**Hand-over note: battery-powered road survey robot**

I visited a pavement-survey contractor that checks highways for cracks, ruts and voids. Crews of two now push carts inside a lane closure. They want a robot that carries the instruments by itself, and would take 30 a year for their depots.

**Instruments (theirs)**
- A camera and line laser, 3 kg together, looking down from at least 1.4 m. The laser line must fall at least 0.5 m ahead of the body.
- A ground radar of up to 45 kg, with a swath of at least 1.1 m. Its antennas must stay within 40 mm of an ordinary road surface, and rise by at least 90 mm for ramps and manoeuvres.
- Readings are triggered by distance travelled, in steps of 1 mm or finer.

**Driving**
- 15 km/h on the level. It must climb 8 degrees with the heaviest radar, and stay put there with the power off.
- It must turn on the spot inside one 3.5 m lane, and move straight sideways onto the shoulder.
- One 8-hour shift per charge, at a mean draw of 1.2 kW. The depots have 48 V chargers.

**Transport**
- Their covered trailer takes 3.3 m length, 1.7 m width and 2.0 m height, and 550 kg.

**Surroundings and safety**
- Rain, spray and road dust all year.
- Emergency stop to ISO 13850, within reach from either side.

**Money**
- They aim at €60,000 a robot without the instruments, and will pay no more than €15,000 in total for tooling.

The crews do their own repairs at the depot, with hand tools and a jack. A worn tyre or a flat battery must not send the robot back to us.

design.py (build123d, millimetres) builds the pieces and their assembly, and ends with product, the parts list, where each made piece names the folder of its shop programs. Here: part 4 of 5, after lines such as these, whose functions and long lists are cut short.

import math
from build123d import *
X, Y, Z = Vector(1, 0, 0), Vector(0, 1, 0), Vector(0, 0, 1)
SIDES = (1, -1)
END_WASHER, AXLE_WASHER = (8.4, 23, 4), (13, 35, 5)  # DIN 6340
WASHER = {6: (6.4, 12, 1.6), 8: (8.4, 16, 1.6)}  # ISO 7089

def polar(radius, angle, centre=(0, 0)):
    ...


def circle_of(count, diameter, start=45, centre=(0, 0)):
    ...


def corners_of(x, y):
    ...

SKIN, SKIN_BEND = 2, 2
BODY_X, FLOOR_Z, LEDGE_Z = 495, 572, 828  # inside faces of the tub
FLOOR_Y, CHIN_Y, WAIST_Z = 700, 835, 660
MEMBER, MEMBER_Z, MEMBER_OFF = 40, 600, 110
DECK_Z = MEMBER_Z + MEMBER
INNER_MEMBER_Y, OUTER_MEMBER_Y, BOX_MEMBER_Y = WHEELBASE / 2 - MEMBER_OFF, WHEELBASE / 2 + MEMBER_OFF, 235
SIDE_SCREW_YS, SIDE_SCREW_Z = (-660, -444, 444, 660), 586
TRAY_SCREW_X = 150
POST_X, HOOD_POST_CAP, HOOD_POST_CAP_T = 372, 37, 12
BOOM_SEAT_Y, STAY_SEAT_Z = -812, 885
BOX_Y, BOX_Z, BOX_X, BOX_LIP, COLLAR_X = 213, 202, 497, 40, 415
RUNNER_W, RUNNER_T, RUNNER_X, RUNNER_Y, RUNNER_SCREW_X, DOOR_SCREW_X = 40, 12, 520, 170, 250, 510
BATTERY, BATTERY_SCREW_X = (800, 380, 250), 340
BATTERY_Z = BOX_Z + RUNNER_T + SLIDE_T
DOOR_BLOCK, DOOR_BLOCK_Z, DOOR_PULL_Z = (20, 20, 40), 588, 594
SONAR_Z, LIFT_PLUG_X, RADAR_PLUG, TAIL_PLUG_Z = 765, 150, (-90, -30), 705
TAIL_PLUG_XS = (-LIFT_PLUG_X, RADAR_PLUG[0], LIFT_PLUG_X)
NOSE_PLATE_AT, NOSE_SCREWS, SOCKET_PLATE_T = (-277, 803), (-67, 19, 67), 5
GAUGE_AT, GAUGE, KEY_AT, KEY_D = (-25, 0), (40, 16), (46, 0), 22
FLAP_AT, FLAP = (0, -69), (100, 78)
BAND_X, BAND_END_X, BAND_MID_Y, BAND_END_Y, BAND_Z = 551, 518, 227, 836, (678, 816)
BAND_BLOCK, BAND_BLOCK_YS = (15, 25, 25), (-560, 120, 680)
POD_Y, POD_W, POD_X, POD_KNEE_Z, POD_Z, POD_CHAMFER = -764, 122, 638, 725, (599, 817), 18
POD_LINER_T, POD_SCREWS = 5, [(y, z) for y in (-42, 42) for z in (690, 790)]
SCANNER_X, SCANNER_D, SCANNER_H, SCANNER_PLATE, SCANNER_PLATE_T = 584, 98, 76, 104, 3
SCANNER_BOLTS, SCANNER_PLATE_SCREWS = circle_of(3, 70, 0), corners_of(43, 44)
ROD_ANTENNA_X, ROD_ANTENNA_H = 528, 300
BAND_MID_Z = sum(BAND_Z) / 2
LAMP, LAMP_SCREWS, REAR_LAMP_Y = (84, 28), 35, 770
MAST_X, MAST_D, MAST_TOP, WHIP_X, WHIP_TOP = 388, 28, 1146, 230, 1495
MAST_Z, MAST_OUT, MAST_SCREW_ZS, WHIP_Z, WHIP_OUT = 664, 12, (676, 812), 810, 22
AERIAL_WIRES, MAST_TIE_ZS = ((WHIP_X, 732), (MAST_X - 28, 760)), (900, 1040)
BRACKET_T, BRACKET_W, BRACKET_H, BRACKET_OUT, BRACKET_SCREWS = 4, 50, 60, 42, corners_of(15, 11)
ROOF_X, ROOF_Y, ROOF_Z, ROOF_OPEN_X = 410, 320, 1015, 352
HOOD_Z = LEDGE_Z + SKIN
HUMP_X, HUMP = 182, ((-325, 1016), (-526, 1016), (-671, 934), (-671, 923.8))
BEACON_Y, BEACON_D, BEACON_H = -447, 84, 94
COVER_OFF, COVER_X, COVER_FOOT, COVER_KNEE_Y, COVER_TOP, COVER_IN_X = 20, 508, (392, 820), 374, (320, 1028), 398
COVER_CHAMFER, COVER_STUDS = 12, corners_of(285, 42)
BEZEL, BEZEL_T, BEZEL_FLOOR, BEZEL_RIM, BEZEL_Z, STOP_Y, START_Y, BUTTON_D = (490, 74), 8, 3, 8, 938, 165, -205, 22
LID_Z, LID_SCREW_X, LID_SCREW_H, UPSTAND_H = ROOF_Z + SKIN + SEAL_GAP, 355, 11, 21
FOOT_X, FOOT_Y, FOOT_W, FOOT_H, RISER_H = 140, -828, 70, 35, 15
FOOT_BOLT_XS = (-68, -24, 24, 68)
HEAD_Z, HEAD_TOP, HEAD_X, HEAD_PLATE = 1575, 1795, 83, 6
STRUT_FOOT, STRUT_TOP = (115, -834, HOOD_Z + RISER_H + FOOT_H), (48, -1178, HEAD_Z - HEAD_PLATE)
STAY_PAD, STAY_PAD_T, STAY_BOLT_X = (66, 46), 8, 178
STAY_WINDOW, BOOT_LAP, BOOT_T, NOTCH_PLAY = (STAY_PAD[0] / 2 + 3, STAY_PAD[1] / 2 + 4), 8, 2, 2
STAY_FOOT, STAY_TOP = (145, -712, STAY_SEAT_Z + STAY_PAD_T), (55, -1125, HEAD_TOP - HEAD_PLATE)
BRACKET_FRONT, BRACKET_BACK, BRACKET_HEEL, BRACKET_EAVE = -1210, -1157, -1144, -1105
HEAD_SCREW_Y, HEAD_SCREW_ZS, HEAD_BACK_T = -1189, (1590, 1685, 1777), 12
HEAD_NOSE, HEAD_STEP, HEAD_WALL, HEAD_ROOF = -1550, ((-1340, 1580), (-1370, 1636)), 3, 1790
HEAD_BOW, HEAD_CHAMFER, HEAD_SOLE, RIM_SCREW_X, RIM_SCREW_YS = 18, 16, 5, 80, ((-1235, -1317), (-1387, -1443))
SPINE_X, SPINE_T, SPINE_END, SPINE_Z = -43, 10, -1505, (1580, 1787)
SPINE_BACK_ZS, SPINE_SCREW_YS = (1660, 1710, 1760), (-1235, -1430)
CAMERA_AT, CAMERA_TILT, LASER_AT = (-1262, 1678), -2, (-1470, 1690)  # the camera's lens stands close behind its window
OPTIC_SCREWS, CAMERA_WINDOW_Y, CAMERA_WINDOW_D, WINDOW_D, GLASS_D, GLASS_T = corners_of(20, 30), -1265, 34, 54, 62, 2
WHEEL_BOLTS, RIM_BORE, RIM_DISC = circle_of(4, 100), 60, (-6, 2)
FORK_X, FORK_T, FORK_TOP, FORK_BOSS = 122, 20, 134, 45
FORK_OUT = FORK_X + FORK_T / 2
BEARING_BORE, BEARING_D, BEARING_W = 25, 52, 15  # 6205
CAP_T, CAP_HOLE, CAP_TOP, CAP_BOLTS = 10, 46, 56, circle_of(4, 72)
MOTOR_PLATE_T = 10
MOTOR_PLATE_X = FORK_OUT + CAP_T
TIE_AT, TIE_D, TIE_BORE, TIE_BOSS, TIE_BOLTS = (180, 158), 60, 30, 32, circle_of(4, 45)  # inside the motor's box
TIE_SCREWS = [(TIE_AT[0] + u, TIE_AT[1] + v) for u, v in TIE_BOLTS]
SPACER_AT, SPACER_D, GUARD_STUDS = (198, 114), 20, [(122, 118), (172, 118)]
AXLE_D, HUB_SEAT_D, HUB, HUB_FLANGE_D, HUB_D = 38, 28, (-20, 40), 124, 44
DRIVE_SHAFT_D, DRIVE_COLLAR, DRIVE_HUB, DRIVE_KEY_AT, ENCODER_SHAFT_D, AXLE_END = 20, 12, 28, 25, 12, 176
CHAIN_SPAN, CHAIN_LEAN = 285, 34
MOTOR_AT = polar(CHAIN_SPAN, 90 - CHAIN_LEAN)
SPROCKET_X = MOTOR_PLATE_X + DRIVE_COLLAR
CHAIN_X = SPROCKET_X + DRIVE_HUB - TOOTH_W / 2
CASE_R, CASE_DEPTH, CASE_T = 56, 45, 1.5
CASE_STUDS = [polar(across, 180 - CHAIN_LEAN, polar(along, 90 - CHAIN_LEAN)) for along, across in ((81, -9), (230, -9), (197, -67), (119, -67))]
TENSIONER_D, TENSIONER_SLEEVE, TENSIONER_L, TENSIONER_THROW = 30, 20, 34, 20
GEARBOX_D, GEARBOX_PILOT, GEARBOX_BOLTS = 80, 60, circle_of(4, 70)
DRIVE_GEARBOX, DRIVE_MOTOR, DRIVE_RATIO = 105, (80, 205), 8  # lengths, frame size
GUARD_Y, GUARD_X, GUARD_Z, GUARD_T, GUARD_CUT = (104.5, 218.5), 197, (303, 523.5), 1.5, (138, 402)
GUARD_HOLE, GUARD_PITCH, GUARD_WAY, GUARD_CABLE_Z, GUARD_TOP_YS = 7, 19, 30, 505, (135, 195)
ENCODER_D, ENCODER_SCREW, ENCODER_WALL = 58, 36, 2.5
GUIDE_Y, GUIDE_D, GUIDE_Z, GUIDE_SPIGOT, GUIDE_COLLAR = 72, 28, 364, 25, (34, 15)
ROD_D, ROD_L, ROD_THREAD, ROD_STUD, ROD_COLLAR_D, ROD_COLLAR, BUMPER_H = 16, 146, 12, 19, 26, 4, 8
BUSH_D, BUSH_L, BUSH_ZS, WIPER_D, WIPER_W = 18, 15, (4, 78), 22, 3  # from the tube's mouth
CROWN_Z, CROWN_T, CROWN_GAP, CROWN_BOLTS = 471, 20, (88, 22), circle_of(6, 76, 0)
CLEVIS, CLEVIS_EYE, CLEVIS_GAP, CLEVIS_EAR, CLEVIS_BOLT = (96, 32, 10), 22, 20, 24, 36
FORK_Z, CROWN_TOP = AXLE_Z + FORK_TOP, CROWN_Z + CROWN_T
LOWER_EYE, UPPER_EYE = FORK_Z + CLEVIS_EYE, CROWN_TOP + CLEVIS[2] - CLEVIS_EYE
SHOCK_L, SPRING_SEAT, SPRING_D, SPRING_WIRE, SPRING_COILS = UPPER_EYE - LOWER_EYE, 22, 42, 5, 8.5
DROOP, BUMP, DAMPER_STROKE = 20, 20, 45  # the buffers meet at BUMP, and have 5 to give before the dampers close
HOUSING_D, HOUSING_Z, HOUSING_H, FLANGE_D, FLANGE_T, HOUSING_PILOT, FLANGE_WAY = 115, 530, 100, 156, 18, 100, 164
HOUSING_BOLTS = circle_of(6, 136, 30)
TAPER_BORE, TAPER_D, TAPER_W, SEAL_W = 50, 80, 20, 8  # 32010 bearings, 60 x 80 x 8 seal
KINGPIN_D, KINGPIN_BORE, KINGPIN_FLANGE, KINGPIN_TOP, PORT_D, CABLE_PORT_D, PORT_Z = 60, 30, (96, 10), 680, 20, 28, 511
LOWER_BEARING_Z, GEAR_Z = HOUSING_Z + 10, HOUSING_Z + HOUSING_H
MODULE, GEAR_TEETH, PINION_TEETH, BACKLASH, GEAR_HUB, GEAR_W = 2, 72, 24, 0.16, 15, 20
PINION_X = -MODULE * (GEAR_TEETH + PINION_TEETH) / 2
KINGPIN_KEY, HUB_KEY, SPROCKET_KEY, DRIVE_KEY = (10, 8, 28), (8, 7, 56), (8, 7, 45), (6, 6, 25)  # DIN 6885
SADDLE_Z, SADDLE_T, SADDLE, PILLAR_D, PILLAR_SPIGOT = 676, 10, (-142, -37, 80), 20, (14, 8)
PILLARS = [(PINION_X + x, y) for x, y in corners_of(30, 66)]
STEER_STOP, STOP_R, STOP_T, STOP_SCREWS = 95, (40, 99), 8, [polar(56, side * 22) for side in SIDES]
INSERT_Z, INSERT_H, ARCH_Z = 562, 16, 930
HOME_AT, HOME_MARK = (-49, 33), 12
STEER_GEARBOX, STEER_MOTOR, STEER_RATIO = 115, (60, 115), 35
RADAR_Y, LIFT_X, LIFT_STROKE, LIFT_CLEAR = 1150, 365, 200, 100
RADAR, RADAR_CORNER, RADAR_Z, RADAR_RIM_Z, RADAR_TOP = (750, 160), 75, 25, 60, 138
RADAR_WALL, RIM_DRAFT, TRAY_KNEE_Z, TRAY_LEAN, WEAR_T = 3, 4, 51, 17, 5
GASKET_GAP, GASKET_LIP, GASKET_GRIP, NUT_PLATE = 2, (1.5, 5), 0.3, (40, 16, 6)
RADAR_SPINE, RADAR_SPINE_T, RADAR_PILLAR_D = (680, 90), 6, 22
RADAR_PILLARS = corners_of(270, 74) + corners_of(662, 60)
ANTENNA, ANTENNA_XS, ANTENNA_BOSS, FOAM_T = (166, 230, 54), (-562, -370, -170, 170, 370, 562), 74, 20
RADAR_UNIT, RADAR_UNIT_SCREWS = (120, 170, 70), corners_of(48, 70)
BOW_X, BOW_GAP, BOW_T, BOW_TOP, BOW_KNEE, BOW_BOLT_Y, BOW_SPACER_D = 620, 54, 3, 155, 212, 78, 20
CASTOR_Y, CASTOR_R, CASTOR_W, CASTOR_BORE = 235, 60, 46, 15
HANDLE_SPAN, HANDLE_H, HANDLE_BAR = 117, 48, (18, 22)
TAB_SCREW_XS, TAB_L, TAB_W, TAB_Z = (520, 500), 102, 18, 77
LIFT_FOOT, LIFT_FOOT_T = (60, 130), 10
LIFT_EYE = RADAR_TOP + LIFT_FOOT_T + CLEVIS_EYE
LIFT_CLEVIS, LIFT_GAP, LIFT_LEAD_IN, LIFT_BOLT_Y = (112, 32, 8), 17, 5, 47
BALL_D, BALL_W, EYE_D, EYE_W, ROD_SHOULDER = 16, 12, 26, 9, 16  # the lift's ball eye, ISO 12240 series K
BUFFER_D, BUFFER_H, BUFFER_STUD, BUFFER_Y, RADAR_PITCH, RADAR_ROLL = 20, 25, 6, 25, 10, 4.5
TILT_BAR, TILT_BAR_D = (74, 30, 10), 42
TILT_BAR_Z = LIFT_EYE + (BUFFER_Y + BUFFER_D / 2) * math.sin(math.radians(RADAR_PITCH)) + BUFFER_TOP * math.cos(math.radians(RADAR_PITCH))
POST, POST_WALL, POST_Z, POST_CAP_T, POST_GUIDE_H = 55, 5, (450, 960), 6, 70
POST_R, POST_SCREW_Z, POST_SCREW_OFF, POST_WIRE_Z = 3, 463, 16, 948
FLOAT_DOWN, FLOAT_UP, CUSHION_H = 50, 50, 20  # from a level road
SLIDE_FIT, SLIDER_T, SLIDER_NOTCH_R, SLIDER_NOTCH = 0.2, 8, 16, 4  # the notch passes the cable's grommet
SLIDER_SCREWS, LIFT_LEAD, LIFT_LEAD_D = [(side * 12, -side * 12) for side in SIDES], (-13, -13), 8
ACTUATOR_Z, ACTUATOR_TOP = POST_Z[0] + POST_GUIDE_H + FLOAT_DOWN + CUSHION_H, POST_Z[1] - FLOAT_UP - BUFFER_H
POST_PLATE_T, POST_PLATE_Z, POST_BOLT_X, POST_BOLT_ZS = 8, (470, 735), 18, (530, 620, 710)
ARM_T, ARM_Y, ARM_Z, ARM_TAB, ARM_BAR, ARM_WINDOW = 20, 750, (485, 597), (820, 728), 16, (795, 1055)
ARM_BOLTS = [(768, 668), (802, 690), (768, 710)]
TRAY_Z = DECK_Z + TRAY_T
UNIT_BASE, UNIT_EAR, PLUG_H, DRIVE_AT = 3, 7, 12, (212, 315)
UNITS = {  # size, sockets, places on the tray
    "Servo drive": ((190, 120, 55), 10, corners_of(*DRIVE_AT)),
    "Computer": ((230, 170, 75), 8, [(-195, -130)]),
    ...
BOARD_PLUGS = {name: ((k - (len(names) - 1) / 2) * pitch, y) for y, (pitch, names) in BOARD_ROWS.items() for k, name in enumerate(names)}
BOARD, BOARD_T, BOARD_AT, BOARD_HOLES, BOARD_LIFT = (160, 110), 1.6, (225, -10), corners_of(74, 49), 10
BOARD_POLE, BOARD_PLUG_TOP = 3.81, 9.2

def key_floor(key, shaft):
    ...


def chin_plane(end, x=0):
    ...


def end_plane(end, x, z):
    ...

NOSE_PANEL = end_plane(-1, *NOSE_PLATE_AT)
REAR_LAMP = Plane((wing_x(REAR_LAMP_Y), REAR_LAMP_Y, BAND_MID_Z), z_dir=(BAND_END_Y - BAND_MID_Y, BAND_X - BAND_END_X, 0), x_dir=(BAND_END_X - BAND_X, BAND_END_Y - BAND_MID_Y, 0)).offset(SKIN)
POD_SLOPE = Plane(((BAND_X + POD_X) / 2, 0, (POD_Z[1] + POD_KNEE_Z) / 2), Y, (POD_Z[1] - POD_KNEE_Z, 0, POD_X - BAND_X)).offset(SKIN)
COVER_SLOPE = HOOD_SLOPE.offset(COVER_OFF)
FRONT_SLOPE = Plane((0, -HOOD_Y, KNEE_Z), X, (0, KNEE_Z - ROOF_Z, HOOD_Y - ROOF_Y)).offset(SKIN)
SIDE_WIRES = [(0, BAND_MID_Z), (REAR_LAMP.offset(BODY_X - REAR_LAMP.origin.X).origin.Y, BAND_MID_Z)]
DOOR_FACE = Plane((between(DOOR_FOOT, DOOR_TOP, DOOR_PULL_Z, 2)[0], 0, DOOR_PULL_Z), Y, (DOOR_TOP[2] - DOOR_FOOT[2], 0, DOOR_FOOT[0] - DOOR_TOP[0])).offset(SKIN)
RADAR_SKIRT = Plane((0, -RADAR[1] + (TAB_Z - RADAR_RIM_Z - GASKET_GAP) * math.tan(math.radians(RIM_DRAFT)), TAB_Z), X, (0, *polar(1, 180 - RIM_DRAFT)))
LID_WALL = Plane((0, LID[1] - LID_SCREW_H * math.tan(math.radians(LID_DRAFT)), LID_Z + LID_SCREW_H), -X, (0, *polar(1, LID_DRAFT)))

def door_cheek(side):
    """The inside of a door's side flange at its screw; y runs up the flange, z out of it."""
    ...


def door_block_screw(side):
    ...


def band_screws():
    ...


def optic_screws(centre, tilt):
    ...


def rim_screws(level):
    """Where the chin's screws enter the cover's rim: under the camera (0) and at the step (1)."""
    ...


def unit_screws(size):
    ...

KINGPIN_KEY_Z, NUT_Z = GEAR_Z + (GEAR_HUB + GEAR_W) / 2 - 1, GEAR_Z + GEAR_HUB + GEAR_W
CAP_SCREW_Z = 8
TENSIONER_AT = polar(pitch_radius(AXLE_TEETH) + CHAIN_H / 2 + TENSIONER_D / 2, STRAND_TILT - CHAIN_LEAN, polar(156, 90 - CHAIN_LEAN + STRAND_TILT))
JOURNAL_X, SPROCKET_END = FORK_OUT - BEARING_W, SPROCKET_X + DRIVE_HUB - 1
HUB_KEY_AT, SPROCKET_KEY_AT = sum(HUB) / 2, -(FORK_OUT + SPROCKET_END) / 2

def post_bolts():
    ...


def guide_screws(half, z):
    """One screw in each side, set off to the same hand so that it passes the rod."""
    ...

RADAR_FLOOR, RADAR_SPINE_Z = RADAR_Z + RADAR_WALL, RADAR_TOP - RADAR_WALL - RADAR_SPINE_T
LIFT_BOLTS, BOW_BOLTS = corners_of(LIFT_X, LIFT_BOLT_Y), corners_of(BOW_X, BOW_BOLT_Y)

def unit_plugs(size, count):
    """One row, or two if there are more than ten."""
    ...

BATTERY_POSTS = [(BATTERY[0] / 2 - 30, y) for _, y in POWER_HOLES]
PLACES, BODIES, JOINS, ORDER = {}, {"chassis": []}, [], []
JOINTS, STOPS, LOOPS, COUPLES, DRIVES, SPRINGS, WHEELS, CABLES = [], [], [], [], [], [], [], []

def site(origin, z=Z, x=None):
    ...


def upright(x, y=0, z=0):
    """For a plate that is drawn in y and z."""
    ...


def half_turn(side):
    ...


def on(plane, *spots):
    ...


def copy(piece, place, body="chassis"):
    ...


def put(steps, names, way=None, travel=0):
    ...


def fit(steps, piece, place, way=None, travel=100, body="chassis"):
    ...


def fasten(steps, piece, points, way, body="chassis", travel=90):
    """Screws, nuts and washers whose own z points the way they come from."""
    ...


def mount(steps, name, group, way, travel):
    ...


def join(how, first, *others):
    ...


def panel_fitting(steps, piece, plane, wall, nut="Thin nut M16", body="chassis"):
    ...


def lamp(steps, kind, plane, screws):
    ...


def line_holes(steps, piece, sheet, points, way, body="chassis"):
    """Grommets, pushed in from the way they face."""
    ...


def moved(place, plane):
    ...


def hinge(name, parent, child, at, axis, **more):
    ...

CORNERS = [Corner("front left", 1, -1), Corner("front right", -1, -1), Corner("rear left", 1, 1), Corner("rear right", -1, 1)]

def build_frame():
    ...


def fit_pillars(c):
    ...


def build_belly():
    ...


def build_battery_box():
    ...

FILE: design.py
def gear_motor(steps, kind, flange_plane, key, fixed, turning, rotor_body):
    """A servo motor on its planetary gearbox, bought as one; gives the motor, its rotor and the output."""
    names = [copy(kind + " motor", flange_plane, fixed), copy(kind + " rotor", flange_plane, rotor_body),
             copy("Gearbox output" if kind == "Drive" else "Steering output", site(flange_plane.origin, flange_plane.z_dir, key), turning), copy(kind + " gearbox", flange_plane, fixed)]
    return put(steps, names, -flange_plane.z_dir, 60)[:3]


def end_screw(steps, point, way, body="chassis", screw="Patch screw M8x20"):
    fasten(steps, "End washer", [point], way, body)
    fasten(steps, screw, [point + way * END_WASHER[2]], way, body)


def build_wheel(c):
    steps, key = [], c.toward(270 - CHAIN_LEAN)
    middle = Plane(c.beside(0), key, c.out)
    c.axle = fit(steps, "Axle", middle, body=c.wheel)
    fit(steps, "Hub key", site(c.beside(HUB_KEY_AT) + key * key_floor(HUB_KEY, HUB_SEAT_D), key, c.out), key, 40, c.wheel)
    fit(steps, "Hub", middle, c.out, 220, c.wheel)
    _, c.tyre = put(steps, [copy("Rim", middle, c.wheel), copy("Tyre", middle, c.wheel)], c.out, 300)
    fasten(steps, "Cap screw M10x20", on(middle.offset(RIM_DISC[1]), *WHEEL_BOLTS), c.out, c.wheel)
    fit(steps, "Axle sleeve", middle.offset(HUB[1]), c.out, 160, c.wheel)
    return steps

def build_carrier(c):
    steps, body, out = build_wheel(c), c.carrier, c.out
    for side in SIDES:
        fork = []
        fit(fork, "Fork" if c.back.cross(Z).dot(out * side) > 0 else "Mirrored fork", c.plate(side * FORK_X), body=body)
        seat = site(c.beside(side * JOURNAL_X), out * side)
        _, race = put(fork, [copy("Wheel bearing", seat, body), copy("Wheel bearing ring", seat, c.wheel)], out * side, 40)
        put(fork, [copy("Guide rod", site(c.at(side * FORK_X, end * GUIDE_Y, FORK_Z), Z, out), body) for end in SIDES], Z, 40)
        c.bumper = fasten(fork, "Bump stop", [c.at(side * FORK_X, end * GUIDE_Y, FORK_Z + ROD_COLLAR) for end in SIDES], Z, body, 120)[-1]
        fit(fork, "Clevis", site(c.at(side * FORK_X, 0, FORK_Z), Z, out), Z, 120, body)
        fasten(fork, "Cap screw M6x25", [c.at(side * FORK_X, end * CLEVIS_BOLT, FORK_Z + CLEVIS[2]) for end in SIDES], Z, body)
        if side < 0:
            join("press", c.axle, race)
            fit(steps, "Tie bar", site(c.beside(0, TIE_AT), out, Z), c.back, 80, body)
        mount(steps, f"{c.name} fork {side}", fork, out * side, 120)
    fasten(steps, "Locknut KM5", [c.beside(FORK_OUT)], out, c.wheel)
    ahead, behind, back = c.toward(90 - CHAIN_LEAN), c.toward(270 - CHAIN_LEAN), []
    fit(steps, "Sprocket key", site(c.beside(SPROCKET_KEY_AT) + behind * key_floor(SPROCKET_KEY, BEARING_BORE), behind, out), behind, 80, c.wheel)
    for side in SIDES:
        fasten(steps, "Cap screw M8x35", [c.beside(side * FORK_OUT, p) for p in TIE_SCREWS], out * side, body)
        fit(steps, "Bearing cap", c.plate(side * (FORK_OUT + CAP_T / 2)), out * side, 100, body)
    fasten(steps, "Cap screw M6x25", [c.beside(MOTOR_PLATE_X, p) for p in CAP_BOLTS], out, body)
    face = site(c.beside(MOTOR_PLATE_X), out, Y)
    _, hub = put(steps, [copy("Wheel encoder", face, body), copy("Encoder hub", face, c.wheel)], out, 60)
    join("clamp", hub, c.axle)
    fasten(steps, "Cap screw M4x8", [c.beside(MOTOR_PLATE_X + 2, (0, side * ENCODER_SCREW)) for side in SIDES], out, body)
    fit(steps, c.hand + " encoder cover", site(c.beside(FORK_OUT), out, Z.cross(out)), out, 90, body)
    for end in SIDES:
        fasten(steps, "Button screw M4x10", [c.beside(FORK_OUT + CAP_T / 2, (end * (FORK_BOSS + 0.2 + ENCODER_WALL), CAP_SCREW_Z))], c.back * end, body, 20)
    fit(steps, "Tie spacer", site(c.beside(-FORK_OUT, SPACER_AT), -out), -out, 60, body)
    inner = -MOTOR_PLATE_X - MOTOR_PLATE_T
    fit(back, "Motor plate", c.plate(inner + MOTOR_PLATE_T / 2), body=body)
    for piece in ("Tensioner sleeve", "Tensioner"):
        fit(back, piece, site(c.beside(inner, TENSIONER_AT), -out), -out, 60, body)
    end_screw(back, c.beside(inner - TENSIONER_L, TENSIONER_AT), -out, body, "Button screw M8x55")
    fasten(back, "Flange nut M8", [c.beside(-MOTOR_PLATE_X, TENSIONER_AT)], out, body)
    mount(steps, c.name + " motor plate", back, -out, 80)
    for size, points in ((6, CAP_BOLTS), (8, [SPACER_AT])):
        fasten(steps, f"Washer M{size}", [c.beside(inner, p) for p in points], -out, body)
        fasten(steps, f"Cap screw M{size}x35", [c.beside(inner - WASHER[size][2], p) for p in points], -out, body)
    c.drive = gear_motor(steps, "Drive", Plane(c.beside(-MOTOR_PLATE_X, MOTOR_AT), Z, -out), ahead, body, c.sprocket, c.name + " drive rotor")
    fasten(steps, "Cap screw M6x20", [c.beside(inner, p) for p in circle_of(4, 70, 45, MOTOR_AT)], -out, body)
    welded, tip = [], -SPROCKET_X - DRIVE_HUB
    boss = fit(welded, "Sprocket hub", site(c.beside(-FORK_OUT), -out, behind), body=c.wheel)
    c.sprockets = [fit(steps, "Motor sprocket", site(c.beside(-SPROCKET_X, MOTOR_AT), -out, ahead), -out, 50, c.sprocket),
                   fit(welded, "Axle sprocket", site(c.beside(-SPROCKET_X), -out, behind), -out, 30, c.wheel)]
    end_screw(steps, c.beside(tip, MOTOR_AT), -out, c.sprocket)
    join("weld", boss, c.sprockets[1])
    mount(steps, c.name + " axle sprocket", welded, -out, 70)
    fasten(steps, "Axle washer", [c.beside(tip)], -out, c.wheel)
    fasten(steps, "Patch screw M12x25", [c.beside(tip - AXLE_WASHER[2])], -out, c.wheel)
    c.chain = copy("Chain", c.plate(-CHAIN_X), body)
    steps.append({"put": [c.chain], "in_place": "wound"})
    fasten(steps, "Spacer M5x45", [c.beside(inner, p) for p in CASE_STUDS], -out, body)
    case = []
    join("weld", fit(case, "Chain cover", c.plate(inner - CASE_DEPTH - CASE_T / 2), body=body), fit(case, "Chain band", c.plate(inner - CASE_DEPTH / 2), out, 30, body))
    mount(steps, c.name + " chain case", case, -out, 70)
    fasten(steps, "Button screw M5x10", [c.beside(inner - CASE_DEPTH - CASE_T, p) for p in CASE_STUDS], -out, body)
    fasten(steps, "Spacer M5x65", [c.beside(FORK_OUT, p) for p in GUARD_STUDS], out, body)
    box, place = [], Pos(c.at(0, 0, 0)) * half_turn(-c.end)
    front = fit(box, c.hand + " guard", place, body=body)
    join("weld", front, fit(box, c.hand + " guard roof", place, Z + c.back, 40, body))
    line_holes(box, "Guard grommet", front, [c.at(0, GUARD_Y[0] - GUARD_T, GUARD_CABLE_Z)], -c.back, body)
    mount(steps, c.name + " motor box", box, Z, 260)
    fasten(steps, "Button screw M5x10", [c.beside(GUARD_X + GUARD_T, p) for p in GUARD_STUDS], out, body)
    fasten(steps, "Button screw M5x10", [c.at(inner + MOTOR_PLATE_T / 2, y, GUARD_Z[1] + GUARD_T) for y in GUARD_TOP_YS], Z, body)
    return steps


def eye_bolt(steps, eye, way, body):
    fasten(steps, "Cap screw M8x45", [eye + way * CLEVIS[1] / 2], way, body)
    put(steps, [copy("Lock nut M8", site(eye - way * CLEVIS[1] / 2, -way, Y), body)], -way, 14)


def build_steering_head(steps, c):
    """On the bench, where a sleeve reaches the lower cone's ring and a split ring backs the seal."""
    head, seats = [], [(site(c.at(0, 0, z), way), way) for z, way in ((LOWER_BEARING_Z, Z), (GEAR_Z, -Z))]
    seal = fit(steps, "Kingpin seal", c.level(HOUSING_Z), Z, 170)
    join("press", c.kingpin, fit(steps, "Kingpin cone", seats[0][0], Z, 160, c.crown))
    housing = fit(head, "Steering housing", c.level(HOUSING_Z))
    join("press", housing, seal, *[fit(head, "Kingpin cup", seat, -way, 50) for seat, way in seats])
    mount(steps, c.name + " steering head", head, Z, 170)
    fit(steps, "Kingpin cone", seats[1][0], Z, 90, c.crown)


def build_crown(c):
    steps, body = [], c.crown
    fit(steps, "Crown", c.flat(CROWN_Z + CROWN_T / 2), body=body)
    c.kingpin = fit(steps, "Kingpin", site(c.at(0, 0, 0), Z, c.back.cross(Z)), -Z, 230, body)
    join("press", c.kingpin, fit(steps, "Bore plug", Pos(c.at(0, 0, CROWN_Z - KINGPIN_FLANGE[1])), -Z, 20, body))
    fasten(steps, "Cap screw M8x30", [c.at(*p, CROWN_TOP) for p in CROWN_BOLTS], Z, body)
    build_steering_head(steps, c)
    for side in SIDES:
        for end in SIDES:
            guide, foot = [], c.at(side * FORK_X, end * GUIDE_Y, GUIDE_Z)
            c.tube = fit(guide, "Guide tube", Pos(foot), body=body)
            join("press", c.tube, *[fit(guide, "Guide bush", Pos(foot + Z * z), way, 80, body) for z, way in zip(BUSH_ZS, (-Z, Z))], fit(guide, "Wiper", Pos(foot), -Z, 20, body))
            mount(steps, f"{c.name} guide {side} {end}", guide, -Z, 40)
            fit(steps, "Guide cap", Pos(above(foot, CROWN_TOP)), Z, 40, body)
        leg, (upper, lower) = [], (c.at(side * FORK_X, 0, z) for z in (UPPER_EYE, LOWER_EYE))
        fit(leg, "Clevis", site(c.at(side * FORK_X, 0, CROWN_TOP + CLEVIS[2]), -Z, c.out), body=body)
        c.damper = put(leg, [copy("Damper", Pos(upper), body), copy("Damper rod", Pos(lower), c.carrier), copy("Coil spring", Pos(lower + Z * SPRING_SEAT), c.carrier)], -Z, 160)
        SPRINGS.append({"copy": c.damper[2], "from": [c.carrier, lower + Z * SPRING_SEAT], "to": [body, upper - Z * SPRING_SEAT]})
        eye_bolt(leg, upper, c.out * side, body)
        mount(steps, f"{c.name} damper {side}", leg, Z, 180)
        fasten(steps, "Cap screw M6x25", [c.at(side * FORK_X, end * CLEVIS_BOLT, CROWN_TOP + CLEVIS[2]) for end in SIDES], Z, body)
    return steps


def build_module(c):
    steps = build_carrier(c)
    mount(steps, c.name + " crown", build_crown(c), Z, 200)
    for side in SIDES:
        eye_bolt(steps, c.at(side * FORK_X, 0, LOWER_EYE), c.out * side, c.carrier)
    mount(ORDER, c.name + " module", steps, -Z, 500)
    fasten(ORDER, "Cap screw M8x30", on(c.level(MEMBER_Z), *HOUSING_BOLTS), Z)
    for way in (c.out, -c.out):
        fit(ORDER, "Kingpin key", site(c.at(0, 0, KINGPIN_KEY_Z) + way * key_floor(KINGPIN_KEY, TAPER_BORE), way, Z), way, 20, c.crown)
    gear = fit(ORDER, "Steering gear", c.level(GEAR_Z), Z, 100, c.crown)
    fasten(ORDER, "Locknut KM10", [c.at(0, 0, NUT_Z)], Z, c.crown)
    sector = fit(ORDER, "Steering stop", c.level(NUT_Z), Z, 50, c.crown)
    fasten(ORDER, "Cap screw M8x25", on(c.level(NUT_Z + STOP_T), *STOP_SCREWS), Z, c.crown)
    join("press", c.kingpin, fit(ORDER, "Cable insert", c.flat(INSERT_Z), Z, 150, c.crown))
    drive, top = [], SADDLE_Z + SADDLE_T
    u, v = polar(1, 180 / PINION_TEETH)
    key = c.out * u + c.back * v
    fit(drive, "Saddle", c.level(top - SADDLE_T / 2))
    steer = gear_motor(drive, "Steering", Plane(c.at(PINION_X, 0, top), c.back, -Z), key, "chassis", c.pinion, c.name + " steering rotor")
    fasten(drive, "Cap screw M6x20", [c.at(PINION_X + x, y, SADDLE_Z) for x, y in GEARBOX_BOLTS], -Z)
    pinion = fit(drive, "Steering pinion", site(c.at(PINION_X, 0, top - DRIVE_COLLAR), -Z, key), -Z, 50, c.pinion)
    end_screw(drive, c.at(PINION_X, 0, top - DRIVE_COLLAR - DRIVE_HUB), -Z, c.pinion)
    for piece in ("Home sensor", "Thin nut M12x1"):
        fasten(drive, piece, on(c.level(top), HOME_AT), Z)
    mount(ORDER, c.name + " steering drive", drive, Z, 200)
    for head in on(c.level(top), *PILLARS):
        end_screw(ORDER, head, Z)

    name, axis, motor = c.name, c.at(PINION_X, 0, top), c.beside(0, MOTOR_AT)
    hinge(name + " steering", "chassis", c.crown, c.at(0, 0, GEAR_Z), Z, range=[-STEER_STOP, STEER_STOP])  # the controller keeps within 90
    hinge(name + " pinion", "chassis", c.pinion, axis, Z)
    hinge(name + " steering rotor", "chassis", name + " steering rotor", axis, Z)
    JOINTS.append({"name": name + " suspension", "type": "slide", "on": c.crown, "moves": c.carrier, "at": c.at(0, 0, GUIDE_Z), "axis": Z, "range": [-DROOP, BUMP]})
    hinge(name + " wheel", c.carrier, c.wheel, c.beside(0), X)
    hinge(name + " sprocket", c.carrier, c.sprocket, motor, X)
    hinge(name + " drive rotor", c.carrier, name + " drive rotor", motor, X)
    STOPS.extend([{"joint": name + " suspension", "at": BUMP, "between": [c.bumper, c.tube]},
                  {"joint": name + " suspension", "at": -DROOP, "between": c.damper[:2]},
                  *[{"joint": name + " steering", "at": side * STEER_STOP, "between": [sector, pillar]} for side, pillar in zip(SIDES, c.pillars)]])
    COUPLES.extend([{"follows": name + " pinion", "drive": name + " steering", "ratio": -GEAR_TEETH / PINION_TEETH, "between": [pinion, gear]},
                    {"follows": name + " steering rotor", "drive": name + " pinion", "ratio": STEER_RATIO, "between": steer[1:], "unit": True},
                    {"follows": name + " sprocket", "drive": name + " wheel", "between": c.sprockets, "belt": c.chain},
                    {"follows": name + " drive rotor", "drive": name + " sprocket", "ratio": DRIVE_RATIO, "between": c.drive[1:], "unit": True}])
    # Steering: 1.27 N m x 35 x 3 x 0.88, held to 200 by the drive.
    DRIVES.extend([{"joint": name + " steering", "by": steer[:2], "rated": 117, "peak": 200, "speed": 170},
                   {"joint": name + " wheel", "by": c.drive[:2], "rated": 45, "peak": 100, "speed": 1610, "brake": True}])
    WHEELS.append([name + " wheel", c.tyre])


def build_electrics():
    steps = []
    fit(steps, "Tray", Pos(0, 0, DECK_Z))
    for name, (size, _, places) in UNITS.items():
        put(steps, [copy(name, Pos(*at, TRAY_Z)) for at in places], Z, 100)
        fasten(steps, "Cap screw M4x8", [(at[0] + u, at[1] + v, TRAY_Z + UNIT_BASE) for at in places for u, v in unit_screws(size)], Z)
    feet = [(BOARD_AT[0] + u, BOARD_AT[1] + v) for u, v in BOARD_HOLES]
    fasten(steps, "Spacer M3x10", [(*p, TRAY_Z) for p in feet], Z)
    fit(steps, "Stop board", Pos(*BOARD_AT, TRAY_Z + BOARD_LIFT), Z)
    fasten(steps, "Cap screw M3x8", [(*p, TRAY_Z + BOARD_LIFT + BOARD_T) for p in feet], Z)
    mount(ORDER, "electronics", steps, Z, 450)
    fasten(ORDER, "Button screw M5x16", [(*p, TRAY_Z) for p in corners_of(TRAY_SCREW_X, INNER_MEMBER_Y)], Z)
    fit(ORDER, "Battery", Pos(0, 0, BATTERY_Z), -X, 1000)
    fasten(ORDER, "Cap screw M8x30", [(*p, BOX_Z - SKIN) for p in corners_of(BATTERY_SCREW_X, RUNNER_Y)], -Z)


def both(joint, value):
    return {f"{hand} {joint}": value for hand in ("left", "right")}


def build_lift(side, belly):
    steps, x, face = [], side * LIFT_X, RADAR_Y - POST / 2
    post = fit(steps, "Post", Pos(x, RADAR_Y, 0))
    cap = fit(steps, "Post cap", Pos(x, RADAR_Y, POST_Z[1] + POST_CAP_T / 2), Z, 30)
    join("weld", post, cap)
    line_holes(steps, "Post grommet", post, [(x, face, POST_WIRE_Z)], -Y)
    hand, eye, unit = "left" if side > 0 else "right", Vector(x, RADAR_Y, LIFT_EYE), []
    case, rod, ball = (f"{hand} lift {body}" for body in ("case", "rod", "ball"))
    actuator = put(unit, [copy("Lift actuator", Pos(above(eye, ACTUATOR_Z)), case), copy("Lift rod", Pos(eye), rod), copy("Lift ball", site(eye, X), ball)])
    buffer = fit(unit, "Buffer", Pos(above(eye, ACTUATOR_TOP)), Z, 30, case)
    fit(unit, "Post slider", Pos(above(eye, ACTUATOR_TOP)), Z, 40, case)
    fasten(unit, "Sunk screw M4x16", [(x + u, RADAR_Y + v, ACTUATOR_TOP + SLIDER_T) for u, v in SLIDER_SCREWS], Z, case)
    cushion = fit(unit, "Float cushion", Pos(above(eye, ACTUATOR_Z - CUSHION_H)), -Z, 435, case)
    join("glue", cushion, actuator[0])
    mount(steps, hand + " actuator", unit, -Z, 510)
    guide = fit(steps, "Post guide", Pos(above(eye, POST_Z[0])), -Z, 395)
    for at, way in guide_screws(POST / 2, POST_SCREW_Z):
        fasten(steps, "Button screw M4x16", [Vector(x, RADAR_Y, 0) + at], way)
    bar = fit(steps, "Tilt bar", Pos(above(eye, TILT_BAR_Z)), -Z, 60, rod)
    fasten(steps, "Cap screw M5x25", [(x + TILT_BAR[1] / 2, RADAR_Y + BUFFER_Y, TILT_BAR_Z + TILT_BAR[2] / 2)], X, rod)
    join("clamp", bar, actuator[1])
    arm = []
    join("weld", fit(arm, "Lift arm", upright(x)), fit(arm, "Post plate", site((x, face - POST_PLATE_T / 2, 0), -Y, X), Y, 30))
    mount(steps, f"lift arm {side}", arm, -Y, 60)
    fasten(steps, "Cap screw M5x16", [(x + u, face - POST_PLATE_T, z) for u, z in post_bolts()], -Y, travel=30)
    mount(ORDER, f"lift {side}", steps, -Z, 800)
    fasten(ORDER, "Cap screw M10x30", [(x - side * ARM_T / 2, *p) for p in ARM_BOLTS], -side * X)
    boot = copy("Arm boot", chin_plane(1, x).offset(BOOT_T / 2))
    ORDER.append({"put": [boot], "in_place": "opened"})
    join("glue", belly, boot)
    upward = {"type": "slide", "at": above(eye, POST_Z[0]), "axis": Z}
    JOINTS.append({"name": hand + " float", "on": "chassis", "moves": case, "range": [-FLOAT_DOWN, FLOAT_UP], "holds_by": "load", "after": both("lift", LIFT_CLEAR), **upward})
    JOINTS.append({"name": hand + " lift", "on": case, "moves": rod, "range": [0, LIFT_STROKE], **upward})
    STOPS.extend([{"joint": hand + " float", "at": -FLOAT_DOWN, "between": [cushion, guide]}, {"joint": hand + " float", "at": FLOAT_UP, "between": [buffer, cap]}])
    DRIVES.append({"joint": hand + " lift", "by": actuator[:2], "rated": 750, "peak": 1000, "speed": 15, "brake": True})
    return bar


def band_place(side):
    return Pos(0, 0, BAND_MID_Z) * Rot(0, 90 - 90 * side, 0) * Pos(0, 0, -BAND_MID_Z)


def build_band(side):
    steps, out, flip = [], side * X, band_place(side)
    pod, inner = Pos(0, POD_Y, 0) * half_turn(side), BODY_X + SKIN
    band = fit(steps, "Band", flip)
    front, rear = fit(steps, "Front wing", flip, -Y), fit(steps, "Rear wing", flip, Y)
    join("weld", band, front, rear)
    cap = lambda y, end: fit(steps, "Band cap", site((side * (inner + (BAND_END_X - BODY_X) / 2), y + end * SKIN / 2, BAND_MID_Z), -Y, X), end * Y)
    join("weld", rear, cap(BAND_END_Y, 1))
    for y, z in band_screws():
        join("weld", fit(steps, "Band block", Pos(side * (inner + BAND_BLOCK[0] / 2), y, z), -out, 60), front if y < -BAND_MID_Y else rear if y > BAND_MID_Y else band)
    cheek = lambda end: fit(steps, "Pod cheek", site((0, POD_Y + end * (POD_W - SKIN) / 2, 0), -side * Y, out), -Y)
    back = cheek(1)
    shell = fit(steps, "Pod shell", pod, -Y)
    liner = fit(steps, "Pod liner", upright(side * (inner + POD_LINER_T / 2), POD_Y), -out)
    join("weld", back, front, shell, liner)
    join("weld", cheek(-1), shell, liner, cap(POD_Y - POD_W / 2, -1))
    panel_fitting(steps, "Sonar", Plane((side * (BAND_X + SKIN), 0, BAND_MID_Z), z_dir=out), SKIN)
    panel_fitting(steps, "Rod antenna", Plane((side * ROD_ANTENNA_X, POD_Y, POD_Z[1] + SKIN)), SKIN)
    lamp(steps, "Marker lamp", moved(pod, POD_SLOPE), LAMP_SCREWS)
    lamp(steps, "Marker lamp", moved(flip, REAR_LAMP), LAMP_SCREWS)
    scanner, under = [], moved(pod, Plane((SCANNER_X, 0, POD_Z[0] - SKIN - SCANNER_PLATE_T)))
    fit(scanner, "Scanner plate", under.offset(SCANNER_PLATE_T / 2))
    put(scanner, [copy(piece, under) for piece in ("Scanner", "Scanner window", "Scanner cap")], -Z, 40)
    fasten(scanner, "Button screw M4x10", on(under.offset(SCANNER_PLATE_T), *SCANNER_BOLTS), Z)
    mount(steps, f"scanner {side}", scanner, -Z, 60)
    fasten(steps, "Tapping screw", on(under, *SCANNER_PLATE_SCREWS), -Z)
    return steps


def build_waist():
    steps = []
    sides = [fit(steps, "Left side", Pos())]
    ends = [fit(steps, piece, Pos(), -X) for piece in ("Nose", "Tail")]
    for end, wall in zip((-1, 1), ends):
        join("weld", wall, fit(steps, "Bottom rib", half_turn(end) * Pos(0, 0, WAIST_Z), -end * Y, 60))
    sides.append(fit(steps, "Right side", Pos(), -X))
    for end, wall in zip((-1, 1), ends):
        join("weld", wall, *sides)
        join("weld", fit(steps, "Top rib" if end < 0 else "Tail rib", half_turn(end) * Pos(0, 0, LEDGE_Z), Z), wall, *sides)
        panel_fitting(steps, "Sonar", end_plane(end, 0, SONAR_Z), SKIN)
    for side, wall in zip(SIDES, sides):
        line_holes(steps, "Wire grommet", wall, [(side * (BODY_X + SKIN), *p) for p in SIDE_WIRES], side * X)
        mount(steps, f"band {side}", build_band(side), side * X, 100)
        fasten(steps, "Button screw M5x10", [(side * BODY_X, y, z) for y, z in band_screws() + [(POD_Y + y, z) for y, z in POD_SCREWS]], -side * X)
    panel, front, back, inward = [], NOSE_PANEL.offset(-SKIN), NOSE_PANEL.offset(-SKIN - SOCKET_PLATE_T), -NOSE_PANEL.z_dir
    fit(panel, "Socket plate", front)
    fit(panel, "Charge socket", back.location * Pos(*FLAP_AT), inward, 40)
    fasten(panel, "Cap screw M4x12", on(back, *[(FLAP_AT[0] + x, FLAP_AT[1] + y, -7.5) for x, y in corners_of(60, 28)]), inward)
    fit(panel, "Charge gauge", back.location * Pos(*GAUGE_AT), inward, 40)
    fasten(panel, "Cap screw M3x8", on(back, *[(GAUGE_AT[0] + side * 27, GAUGE_AT[1], -4.5) for side in SIDES]), inward)
    mount(steps, "charge panel", panel, inward, 150)
    fasten(steps, "Button screw M4x6", on(NOSE_PANEL, *[(x, side * 15) for x in NOSE_SCREWS for side in SIDES]), -inward)
    panel_fitting(steps, "Key switch", Plane(NOSE_PANEL.location * Pos(*KEY_AT)), SKIN + SOCKET_PLATE_T, "Ring nut M22")
    for x in TAIL_PLUG_XS:
        panel_fitting(steps, "Connector", end_plane(1, x, TAIL_PLUG_Z), SKIN)
    for side in SIDES:
        build_aerials(steps, side, ends[1])
    join("glue", fit(steps, "Hood seal", Pos(0, 0, HOOD_Z), Z, 400), *sides)
    mount(ORDER, "waist", steps, Z, 600)
    for side in SIDES:
        out, place = side * X, half_turn(side)
        fasten(ORDER, "Button screw M5x16", [(side * (BODY_X + SKIN), y, SIDE_SCREW_Z) for y in SIDE_SCREW_YS], out)
        cheeks = [moved(place, door_cheek(end)) for end in SIDES]
        put(ORDER, [copy("Door block", site(cheek.offset(-DOOR_BLOCK[1] / 2).origin, cheek.y_dir, X)) for cheek in cheeks], out, 100)
        fasten(ORDER, "Cap screw M6x35", [(side * (BODY_X + SKIN + DOOR_BLOCK[0]), *door_block_screw(end)) for end in SIDES], out)
        door, face = [], moved(place, DOOR_FACE)
        sheet = fit(door, "Battery door", place)
        join("snap", fit(door, "Pull", face, face.z_dir, 40), sheet)
        mount(ORDER, f"battery door {side}", door, out, 200)
        fasten(ORDER, "Button screw M5x10", [(side * DOOR_SCREW_X, end * RUNNER_Y, BOX_Z - SKIN) for end in SIDES], -Z)
        for cheek in cheeks:
            fasten(ORDER, "Button screw M5x10", on(cheek, (0, -DOOR_BLOCK[2] / 4, SKIN)), cheek.z_dir)


def build_hood():
    steps = []
    front = fit(steps, "Hood front", half_turn(-1))
    join("weld", front, fit(steps, "Foot well", Pos(), -Z))
    sides = [fit(steps, "Hood side", half_turn(side), side * X) for side in SIDES]
    join("weld", front, *sides)
    join("weld", fit(steps, "Hood rear", Pos(), Y), *sides)
    hump = fit(steps, "Hump", Pos(), Z)
    join("weld", hump, front)
    for side in SIDES:
        join("weld", fit(steps, "Hump cheek", upright(side * (HUMP_X + SKIN / 2)), Z), hump, front)
    top = Plane((0, BEACON_Y, HUMP[0][1] + SKIN))
    put(steps, [copy("Beacon base", top), copy("Beacon lens", top)], Z, 60)
    fasten(steps, "Thin nut M16", [top.offset(-SKIN).origin], -Z)
    join("glue", fit(steps, "Lid seal", Pos(0, 0, ROOF_Z + SKIN), Z, 60), *sides)
    for side, wall in zip(SIDES, sides):
        cover, place = [], half_turn(side)
        face = moved(place, COVER_SLOPE)
        line_holes(steps, "Button grommet", wall, on(face.offset(-COVER_OFF), (STOP_Y, 0), (START_Y, 0)), face.z_dir)
        sheet = fit(cover, "Side cover", place)
        join("press", sheet, *put(cover, [copy("Blind standoff M5x20", site(p, -face.z_dir)) for p in on(face, *COVER_STUDS)], face.z_dir, 40))
        join("glue", fit(cover, "Bezel", face, face.z_dir, 40), sheet)
        for piece, y, seat in (("Stop button", STOP_Y, 0), ("Start button", START_Y, BEZEL_FLOOR)):
            panel_fitting(cover, piece, Plane(face.location * Pos(y, 0, seat)), seat + SKIN, "Ring nut M22")
        mount(steps, f"side cover {side}", cover, face.z_dir, 120)
        fasten(steps, "Button screw M5x10", on(face.offset(-COVER_OFF - SKIN), *COVER_STUDS), -face.z_dir)
    mount(ORDER, "hood", steps, Z, 900)
    fasten(ORDER, "Button screw M10x16", [(*p, ROOF_Z + SKIN) for p in corners_of(POST_X, BOX_MEMBER_Y)], Z)
    fit(ORDER, "Lid", Pos(0, 0, LID_Z), Z, 200)
    for end in SIDES:
        wall = moved(half_turn(end), LID_WALL)
        fasten(ORDER, "Tapping screw", on(wall, *[(side * LID_SCREW_X, 0) for side in SIDES]), wall.z_dir)
    return front


def mast_axis(side, z):
    return end_plane(1, side * MAST_X, z).offset(MAST_OUT).origin


def build_aerials(steps, side, tail):
    seat = end_plane(1, side * WHIP_X, WHIP_Z)
    out = seat.z_dir
    line_holes(steps, "Wire grommet", tail, [end_plane(1, side * x, z).origin for x, z in AERIAL_WIRES], out)
    fit(steps, "Antenna bracket", seat, out)
    fasten(steps, "Button screw M4x6", on(seat, *[(u, v + 22 - BRACKET_H, -SKIN) for u, v in BRACKET_SCREWS]), -out)
    mast = fit(steps, "Mast", site(mast_axis(side, MAST_Z), Z, -out), out)
    for z in MAST_SCREW_ZS:
        end_screw(steps, mast_axis(side, z) - out * (MAST_OUT + SKIN), -out)
    ties = [copy("Cable tie", Pos(mast_axis(side, z))) for z in MAST_TIE_ZS]
    steps.append({"put": ties, "in_place": "tied"})
    join("tie", mast, *ties)


def fit_aerials():
    for side in SIDES:
        fit(ORDER, "Satellite antenna", Pos(mast_axis(side, MAST_TOP)), Z)
        panel_fitting(ORDER, "Whip", Plane(end_plane(1, side * WHIP_X, WHIP_Z).offset(WHIP_OUT).origin), BRACKET_T, "Thin nut M10")


def leaning(foot, top, side):
    foot, top = (Vector(side * x, y, z) for x, y, z in (foot, top))
    along = (top - foot).normalized()
    return site((foot + top) / 2, along, along * along.Z - Z)


def build_boom(hood):
    steps = []
    foot = fit(steps, "Boom foot", Pos(0, FOOT_Y, HOOD_Z + RISER_H))
    struts = [fit(steps, "Strut", leaning(STRUT_FOOT, STRUT_TOP, side), side * X, 200) for side in SIDES]
    floor = fit(steps, "Bracket floor", Pos(0, 0, HEAD_Z - HEAD_PLATE / 2), Z)
    back = fit(steps, "Bracket back", site((0, BRACKET_BACK - HEAD_PLATE / 4, (HEAD_Z + HEAD_TOP - HEAD_PLATE) / 2), -Y, X), Z)
    roof = fit(steps, "Bracket roof", Pos(0, 0, HEAD_TOP - HEAD_PLATE / 2), Z)
    for side, tube in zip(SIDES, struts):
        join("weld", tube, foot, floor)
        join("weld", fit(steps, "Stay", leaning(STAY_FOOT, STAY_TOP, side), side * X, 200), roof,
             fit(steps, "Stay pad", Pos(side * STAY_BOLT_X, STAY_FOOT[1], STAY_SEAT_Z + STAY_PAD_T / 2) * half_turn(side), -Z))
    join("weld", back, floor, roof)
    for side in SIDES:
        join("weld", fit(steps, "Bracket cheek", upright(side * (HEAD_X - HEAD_PLATE / 2)), side * X), floor, roof, back)
    fit(ORDER, "Boom riser", Pos(0, FOOT_Y, HOOD_Z), Z, 300)
    mount(ORDER, "boom", steps, Z, 500)
    fasten(ORDER, "Cap screw M8x65", [(x, BOOM_SEAT_Y, STRUT_FOOT[2]) for x in FOOT_BOLT_XS], Z)
    fasten(ORDER, "Cap screw M8x20", [(side * STAY_BOLT_X, STAY_FOOT[1], STAY_FOOT[2]) for side in SIDES], Z)
    boots = [copy("Stay boot", site(FRONT_SLOPE.offset(BOOT_T / 2).origin, FRONT_SLOPE.z_dir * side, X * side)) for side in SIDES]
    ORDER.append({"put": boots, "in_place": "opened"})
    join("glue", hood, *boots)


def build_head():
    steps, chin, floor = [], [], HEAD_STEP[0][1]
    fit(steps, "Head spine", upright(SPINE_X))
    fit(steps, "Head back", site((0, HEAD_SCREW_Y, 0), -Y, X), Y)
    fasten(steps, "Cap screw M6x25", [(SPINE_X, HEAD_SCREW_Y + HEAD_BACK_T / 2, z) for z in SPINE_BACK_ZS], Y)
    for piece, centre, tilt in (("Profile camera", CAMERA_AT, CAMERA_TILT), ("Line laser", LASER_AT, 0)):
        fit(steps, piece, Pos(0, *centre) * Rot(tilt, 0, 0), X, 150)
        fasten(steps, "Cap screw M5x16", [(SPINE_X - SPINE_T / 2, *p) for p in optic_screws(centre, tilt)], -X)
    shell = fit(chin, "Head chin", Pos())
    join("glue", shell, *fasten(chin, "Window", [(0, y, floor - 1.5) for y in (CAMERA_WINDOW_Y, LASER_AT[0])], Z))
    fit(steps, "Head cover", Pos(), Z, 250)
    fasten(steps, "Button screw M5x10", [(SPINE_X, y, HEAD_ROOF) for y in SPINE_SCREW_YS], Z)
    mount(steps, "head chin", chin, -Z, 100)
    fasten(steps, "Tapping screw", [p - Z * under for level, under in enumerate((HEAD_SOLE, HEAD_WALL)) for p in rim_screws(level)], -Z)
    mount(ORDER, "head", steps, -Y, 100)
    for side in SIDES:
        fasten(ORDER, "Button screw M5x12", [(side * HEAD_X, HEAD_SCREW_Y, z) for z in HEAD_SCREW_ZS], side * X)

def build_bow(side):
    steps, x, body = [], side * BOW_X, "radar"
    strap = fit(steps, "Bow strap", Pos(x, RADAR_Y, 0), body=body)
    join("weld", strap, *put(steps, [copy("Bow spacer", Pos(x, RADAR_Y + end * BOW_BOLT_Y, RADAR_TOP), body) for end in SIDES], -Z, 60))
    cheeks = [fit(steps, "Bow cheek", upright(x + way * (BOW_GAP + BOW_T) / 2, RADAR_Y), way * X, 50, body) for way in (side, -side)]
    join("weld", strap, *cheeks)
    root = RADAR_SKIRT.origin + Vector(x - side * (BOW_GAP / 2 + BOW_T), RADAR_Y, 0)
    join("weld", cheeks[1], fit(steps, "Bow tab", site(root, RADAR_SKIRT.z_dir, side * X), -side * X, 50, body))
    fit(steps, "Handle", Pos(x, RADAR_Y, BOW_TOP + BOW_T), Z, 50, body)
    fasten(steps, "Cap screw M6x12", [(x, RADAR_Y + end * HANDLE_SPAN / 2, BOW_TOP) for end in SIDES], -Z, body)
    for end in SIDES:
        wheel, axle, name = [], Vector(x, RADAR_Y + end * CASTOR_Y, CASTOR_R), f"radar wheel {len(PLACES.get('Radar wheel', [])) + 1}"
        tyre, _ = put(wheel, [copy("Radar wheel", site(axle, X), name), copy("Radar wheel race", site(axle, X), body)])
        WHEELS.append([name, tyre])
        for way in (X, -X):
            fit(wheel, "Wheel sleeve", site(axle + way * BOW_GAP / 2, -way), way, 40, body)
        mount(steps, name, wheel, -Z, 150)
        fasten(steps, "Button screw M8x70", [axle + X * side * (BOW_GAP / 2 + BOW_T)], side * X, body)
        fasten(steps, "Lock nut M8", [axle - X * side * (BOW_GAP / 2 + BOW_T)], -side * X, body)
        hinge(name, body, name, axle, X)
    return steps


def build_radar():
    steps, body = [], "radar"
    spots = lambda points, z: [(x, RADAR_Y + y, z) for x, y in points]
    level = lambda z: Pos(0, RADAR_Y, z)
    fit(steps, "Wear plate", level(RADAR_Z - WEAR_T), body=body)
    tray = fit(steps, "Radar tray", level(0), Z, 50, body)
    fasten(steps, "Radar pillar", spots(RADAR_PILLARS, RADAR_FLOOR), Z, body)
    fasten(steps, "Sunk screw M6x20", spots(RADAR_PILLARS, RADAR_Z - WEAR_T), -Z, body)
    join("glue", tray, fit(steps, "Radar liner", level(RADAR_FLOOR + FOAM_T / 2), Z, 150, body))
    fasten(steps, "Radar antenna", spots([(x, 0) for x in ANTENNA_XS], RADAR_FLOOR), Z, body, 150)
    spine, top = [], RADAR_SPINE_Z + RADAR_SPINE_T
    fit(spine, "Radar spine", level(RADAR_SPINE_Z), body=body)
    fit(spine, "Radar unit", level(RADAR_SPINE_Z), -Z, 50, body)
    fasten(spine, "Sunk screw M5x16", spots(RADAR_UNIT_SCREWS, top), Z, body)
    mount(steps, "radar spine", spine, Z, 100)
    fasten(steps, "Sunk screw M6x20", spots(RADAR_PILLARS, top), Z, body)
    fasten(steps, "Sunk screw M5x16", spots([(x, side * ANTENNA_BOSS) for x in ANTENNA_XS for side in SIDES], top), Z, body)
    join("glue", tray, fit(steps, "Radar gasket", level(RADAR_RIM_Z + GASKET_GAP / 2), Z, 100, body))
    lid, wall = [], moved(level(0), RADAR_SKIRT)
    shell = fit(lid, "Radar lid", level(0), body=body)
    for side in SIDES:
        join("glue", shell, fit(lid, "Nut plate", wall.location * Pos(side * sum(TAB_SCREW_XS) / 2, 0, -RADAR_WALL - NUT_PLATE[2] / 2), -wall.z_dir, 30, body))
    panel_fitting(lid, "Connector", Plane((RADAR_PLUG[0], RADAR_Y + RADAR_PLUG[1], RADAR_TOP)), RADAR_WALL, body=body)
    mount(steps, "radar lid", lid, Z, 100)
    for side in SIDES:
        fit(steps, "Lift foot", Pos(side * LIFT_X, RADAR_Y, RADAR_TOP + LIFT_FOOT_T / 2), Z, 50, body)
        fit(steps, "Lift clevis", Pos(side * LIFT_X, RADAR_Y, RADAR_TOP + LIFT_FOOT_T), Z, 50, body)
        mount(steps, f"bow {side}", build_bow(side), side * X, 300)
    deck = RADAR_TOP + LIFT_FOOT_T + LIFT_CLEVIS[2]
    fasten(steps, "Cap screw M6x30", spots(LIFT_BOLTS, deck), Z, body)
    buffers = fasten(steps, "Buffer", spots(corners_of(LIFT_X, BUFFER_Y), deck), Z, body)
    fasten(steps, "Cap screw M6x30", spots(BOW_BOLTS, BOW_TOP + BOW_T), Z, body)
    fasten(steps, "Button screw M4x12", on(wall, *[(side * x, 0, BOW_T) for side in SIDES for x in TAB_SCREW_XS]), wall.z_dir, body)
    mount(ORDER, "radar", steps, -Z, 60)
    for side in SIDES:
        eye_bolt(ORDER, Vector(side * LIFT_X, RADAR_Y, LIFT_EYE), -side * X, body)
    return buffers


def hang_radar(bars, buffers):
    """Each lift floats by itself, and the radar rolls and pitches on their ball eyes with the road; over a level floor it can do so only when raised."""
    left, right, play = *(Vector(side * LIFT_X, RADAR_Y, LIFT_EYE) for side in SIDES), (LIFT_GAP - BALL_W) / 2
    hinge("radar roll", "left lift rod", "left lift ball", left, Y, range=[-RADAR_ROLL, RADAR_ROLL], holds_by="load", after=both("lift", LIFT_CLEAR))
    hinge("radar pitch", "left lift ball", "radar", left, X, range=[-RADAR_PITCH, RADAR_PITCH], holds_by="load", after=both("lift", LIFT_CLEAR))
    JOINTS.append({"name": "ball on its pin", "type": "slide", "on": "radar", "moves": "right lift ball", "at": right, "axis": X, "range": [-play, play]})
    LOOPS.append({"between": ["right lift rod", "right lift ball"], "at": right, "axis": Y, "type": "ball"})
    STOPS.extend({"joint": "radar pitch", "at": side * RADAR_PITCH, "between": [buffer, bars[0]]} for side, buffer in zip(SIDES, buffers))


def build_robot():
    build_frame()
    for corner in CORNERS:
        fit_pillars(corner)
    belly = build_belly()
    build_battery_box()
    for corner in CORNERS:
        build_module(corner)
    build_electrics()
    bars = [build_lift(side, belly) for side in SIDES]
    build_waist()
    hood = build_hood()
    fit_aerials()
    build_boom(hood)
    build_head()
    hang_radar(bars, build_radar())


# ---- Harness
# Red and blue leads have one core, but for the blue network leads; the others have as many as their plug. The ties that bundle them inside are left off
LOOM_Z, BEND = 765, 3.3  # lowest run above the tray; bend radius in diameters
RED, BLUE, POWER, SIGNAL = "red rubber", "blue rubber", "orange rubber", "black rubber"


def cable(d, *run, finish=SIGNAL):
    """Straight runs between points, with round corners; a body's name holds for the points that follow it."""
    body, spots = "chassis", []
    for item in run:
        if isinstance(item, str):
            body = item
        else:
            spots.append((body, Vector(item)))
    ways = [(b - a).normalized() for (_, a), (_, b) in zip(spots, spots[1:])]
    points = [[*spots[0], ways[0]]]
    for (body, at), before, after in zip(spots[1:], ways, ways[1:]):
        back = BEND * d * math.tan(math.radians(before.get_angle(after) / 2))
        points += [[body, at - before * back, before], [body, at + after * back, after]] if back > 1 else [[body, at, before]]
    CABLES.append({"d": d, "finish": finish, "through": points + [[*spots[-1], ways[-1]]]})


def socket(unit, number, place=0):
    (length, width, high), count, places = UNITS[unit]
    x, y = unit_plugs((length, width), count)[number]
    return Vector(places[place][0] + x, places[place][1] + y, TRAY_Z + high + PLUG_H)


def terminal(name, pole=0):
    x, y = BOARD_PLUGS[name]
    return Vector(BOARD_AT[0] + x + pole * BOARD_POLE, BOARD_AT[1] + y, TRAY_Z + BOARD_LIFT + BOARD_PLUG_TOP)


def above(point, z):
    return Vector(point.X, point.Y, z)


def link(d, first, second, layer, finish=SIGNAL):
    """Between two sockets on the tray."""
    z = LOOM_Z + 8 * layer
    elbow = [Vector(first.X, second.Y, z)] if min(abs(first.X - second.X), abs(first.Y - second.Y)) > 2.2 * BEND * d else []
    cable(d, first, above(first, z), *elbow, above(second, z), second, finish=finish)


def lead(d, plug, *run, finish=SIGNAL):
    """From a socket on the tray, level to the first point of its run."""
    cable(d, plug, above(plug, Vector(run[0]).Z), *run, finish=finish)


def aisle(x, end, z, near=300):
    """The way past the steering drives to the nose or the tail."""
    return Vector(x, end * near, z), Vector(x, end * 740, z)


def wire_supply():
    fuse, bar, earth = (lambda k: socket("Main fuse", k)), (lambda k: socket("Fuse bar", k)), (lambda k: socket("Bus bar", k))
    minus, plus = (Vector(*p, BATTERY_Z + BATTERY[2] + 22) for p in BATTERY_POSTS)
    link(13, plus, fuse(5), 1, RED)
    link(13, fuse(0), socket("Contactor", 2), 1, RED)
    link(13, socket("Contactor", 0), bar(0), 1, RED)
    link(13, minus, earth(8), 3, BLUE)
    for k, (source, finish) in enumerate(((bar(5), RED), (earth(7), BLUE))):
        link(7, source, socket("Brake chopper", 3 * k), 5 + k, finish)
        link(7, socket("Brake chopper", 1 + k), socket("Brake resistor", k), 2, finish)
        link(6, terminal(("relay inputs", "relay outputs")[k]), socket("Safety relay", k), 7 + k)
    link(5, socket("Brake resistor", 2), socket("Safety relay", 2), 17)
    for k, converter in enumerate(("Converter 24 V", "Converter 12 V")):
        link(4, fuse(1 + k), socket(converter, 0), 5 + k, RED)
        link(4, earth(5 - k), socket(converter, 1), 7 + k, BLUE)
    for k, (unit, number) in enumerate((("Computer", 0), ("Motion controller", 4), ("Radio router", 0), ("Navigation unit", 0))):
        link(6, socket("Converter 12 V", 2 + k), socket(unit, number), k)
    for k, (unit, number) in enumerate((("Motion controller", 5), ("Radio router", 1), ("Navigation unit", 1))):
        link(5, socket("Computer", 1 + k), socket(unit, number), 4 + k, BLUE)
    link(6, socket("Converter 24 V", 2), terminal("supply"), 0)
    link(4, socket("Converter 24 V", 4), socket("Converter 12 V", 6), 3)
    link(5, terminal("contactor"), socket("Contactor", 1), 2)
    link(6, terminal("controller"), socket("Motion controller", 6), 9)
    inward, back = -NOSE_PANEL.z_dir, NOSE_PANEL.offset(-SKIN - SOCKET_PLATE_T)
    gauge = lambda pole: back.from_local_coords((GAUGE_AT[0] + pole, GAUGE_AT[1], -20))
    key = lambda pole: NOSE_PANEL.from_local_coords((KEY_AT[0] + pole, KEY_AT[1], -40))
    for k, (d, plug, end, finish) in enumerate(((7, fuse(3), back.from_local_coords((FLAP_AT[0] - 12, FLAP_AT[1], -40)), RED), (7, earth(6), back.from_local_coords((FLAP_AT[0] + 12, FLAP_AT[1], -40)), BLUE),
                                                (4, fuse(4), gauge(-8), RED), (4, earth(6), gauge(8), BLUE), (4, terminal("key"), key(4), SIGNAL), (4, socket("Converter 24 V", 3), key(-4), SIGNAL))):
        lead(d, plug, Vector(-112 - 8 * k, -300, 845), Vector(-112 - 8 * k, -690, end.Z), end + inward * 60, end, finish=finish)
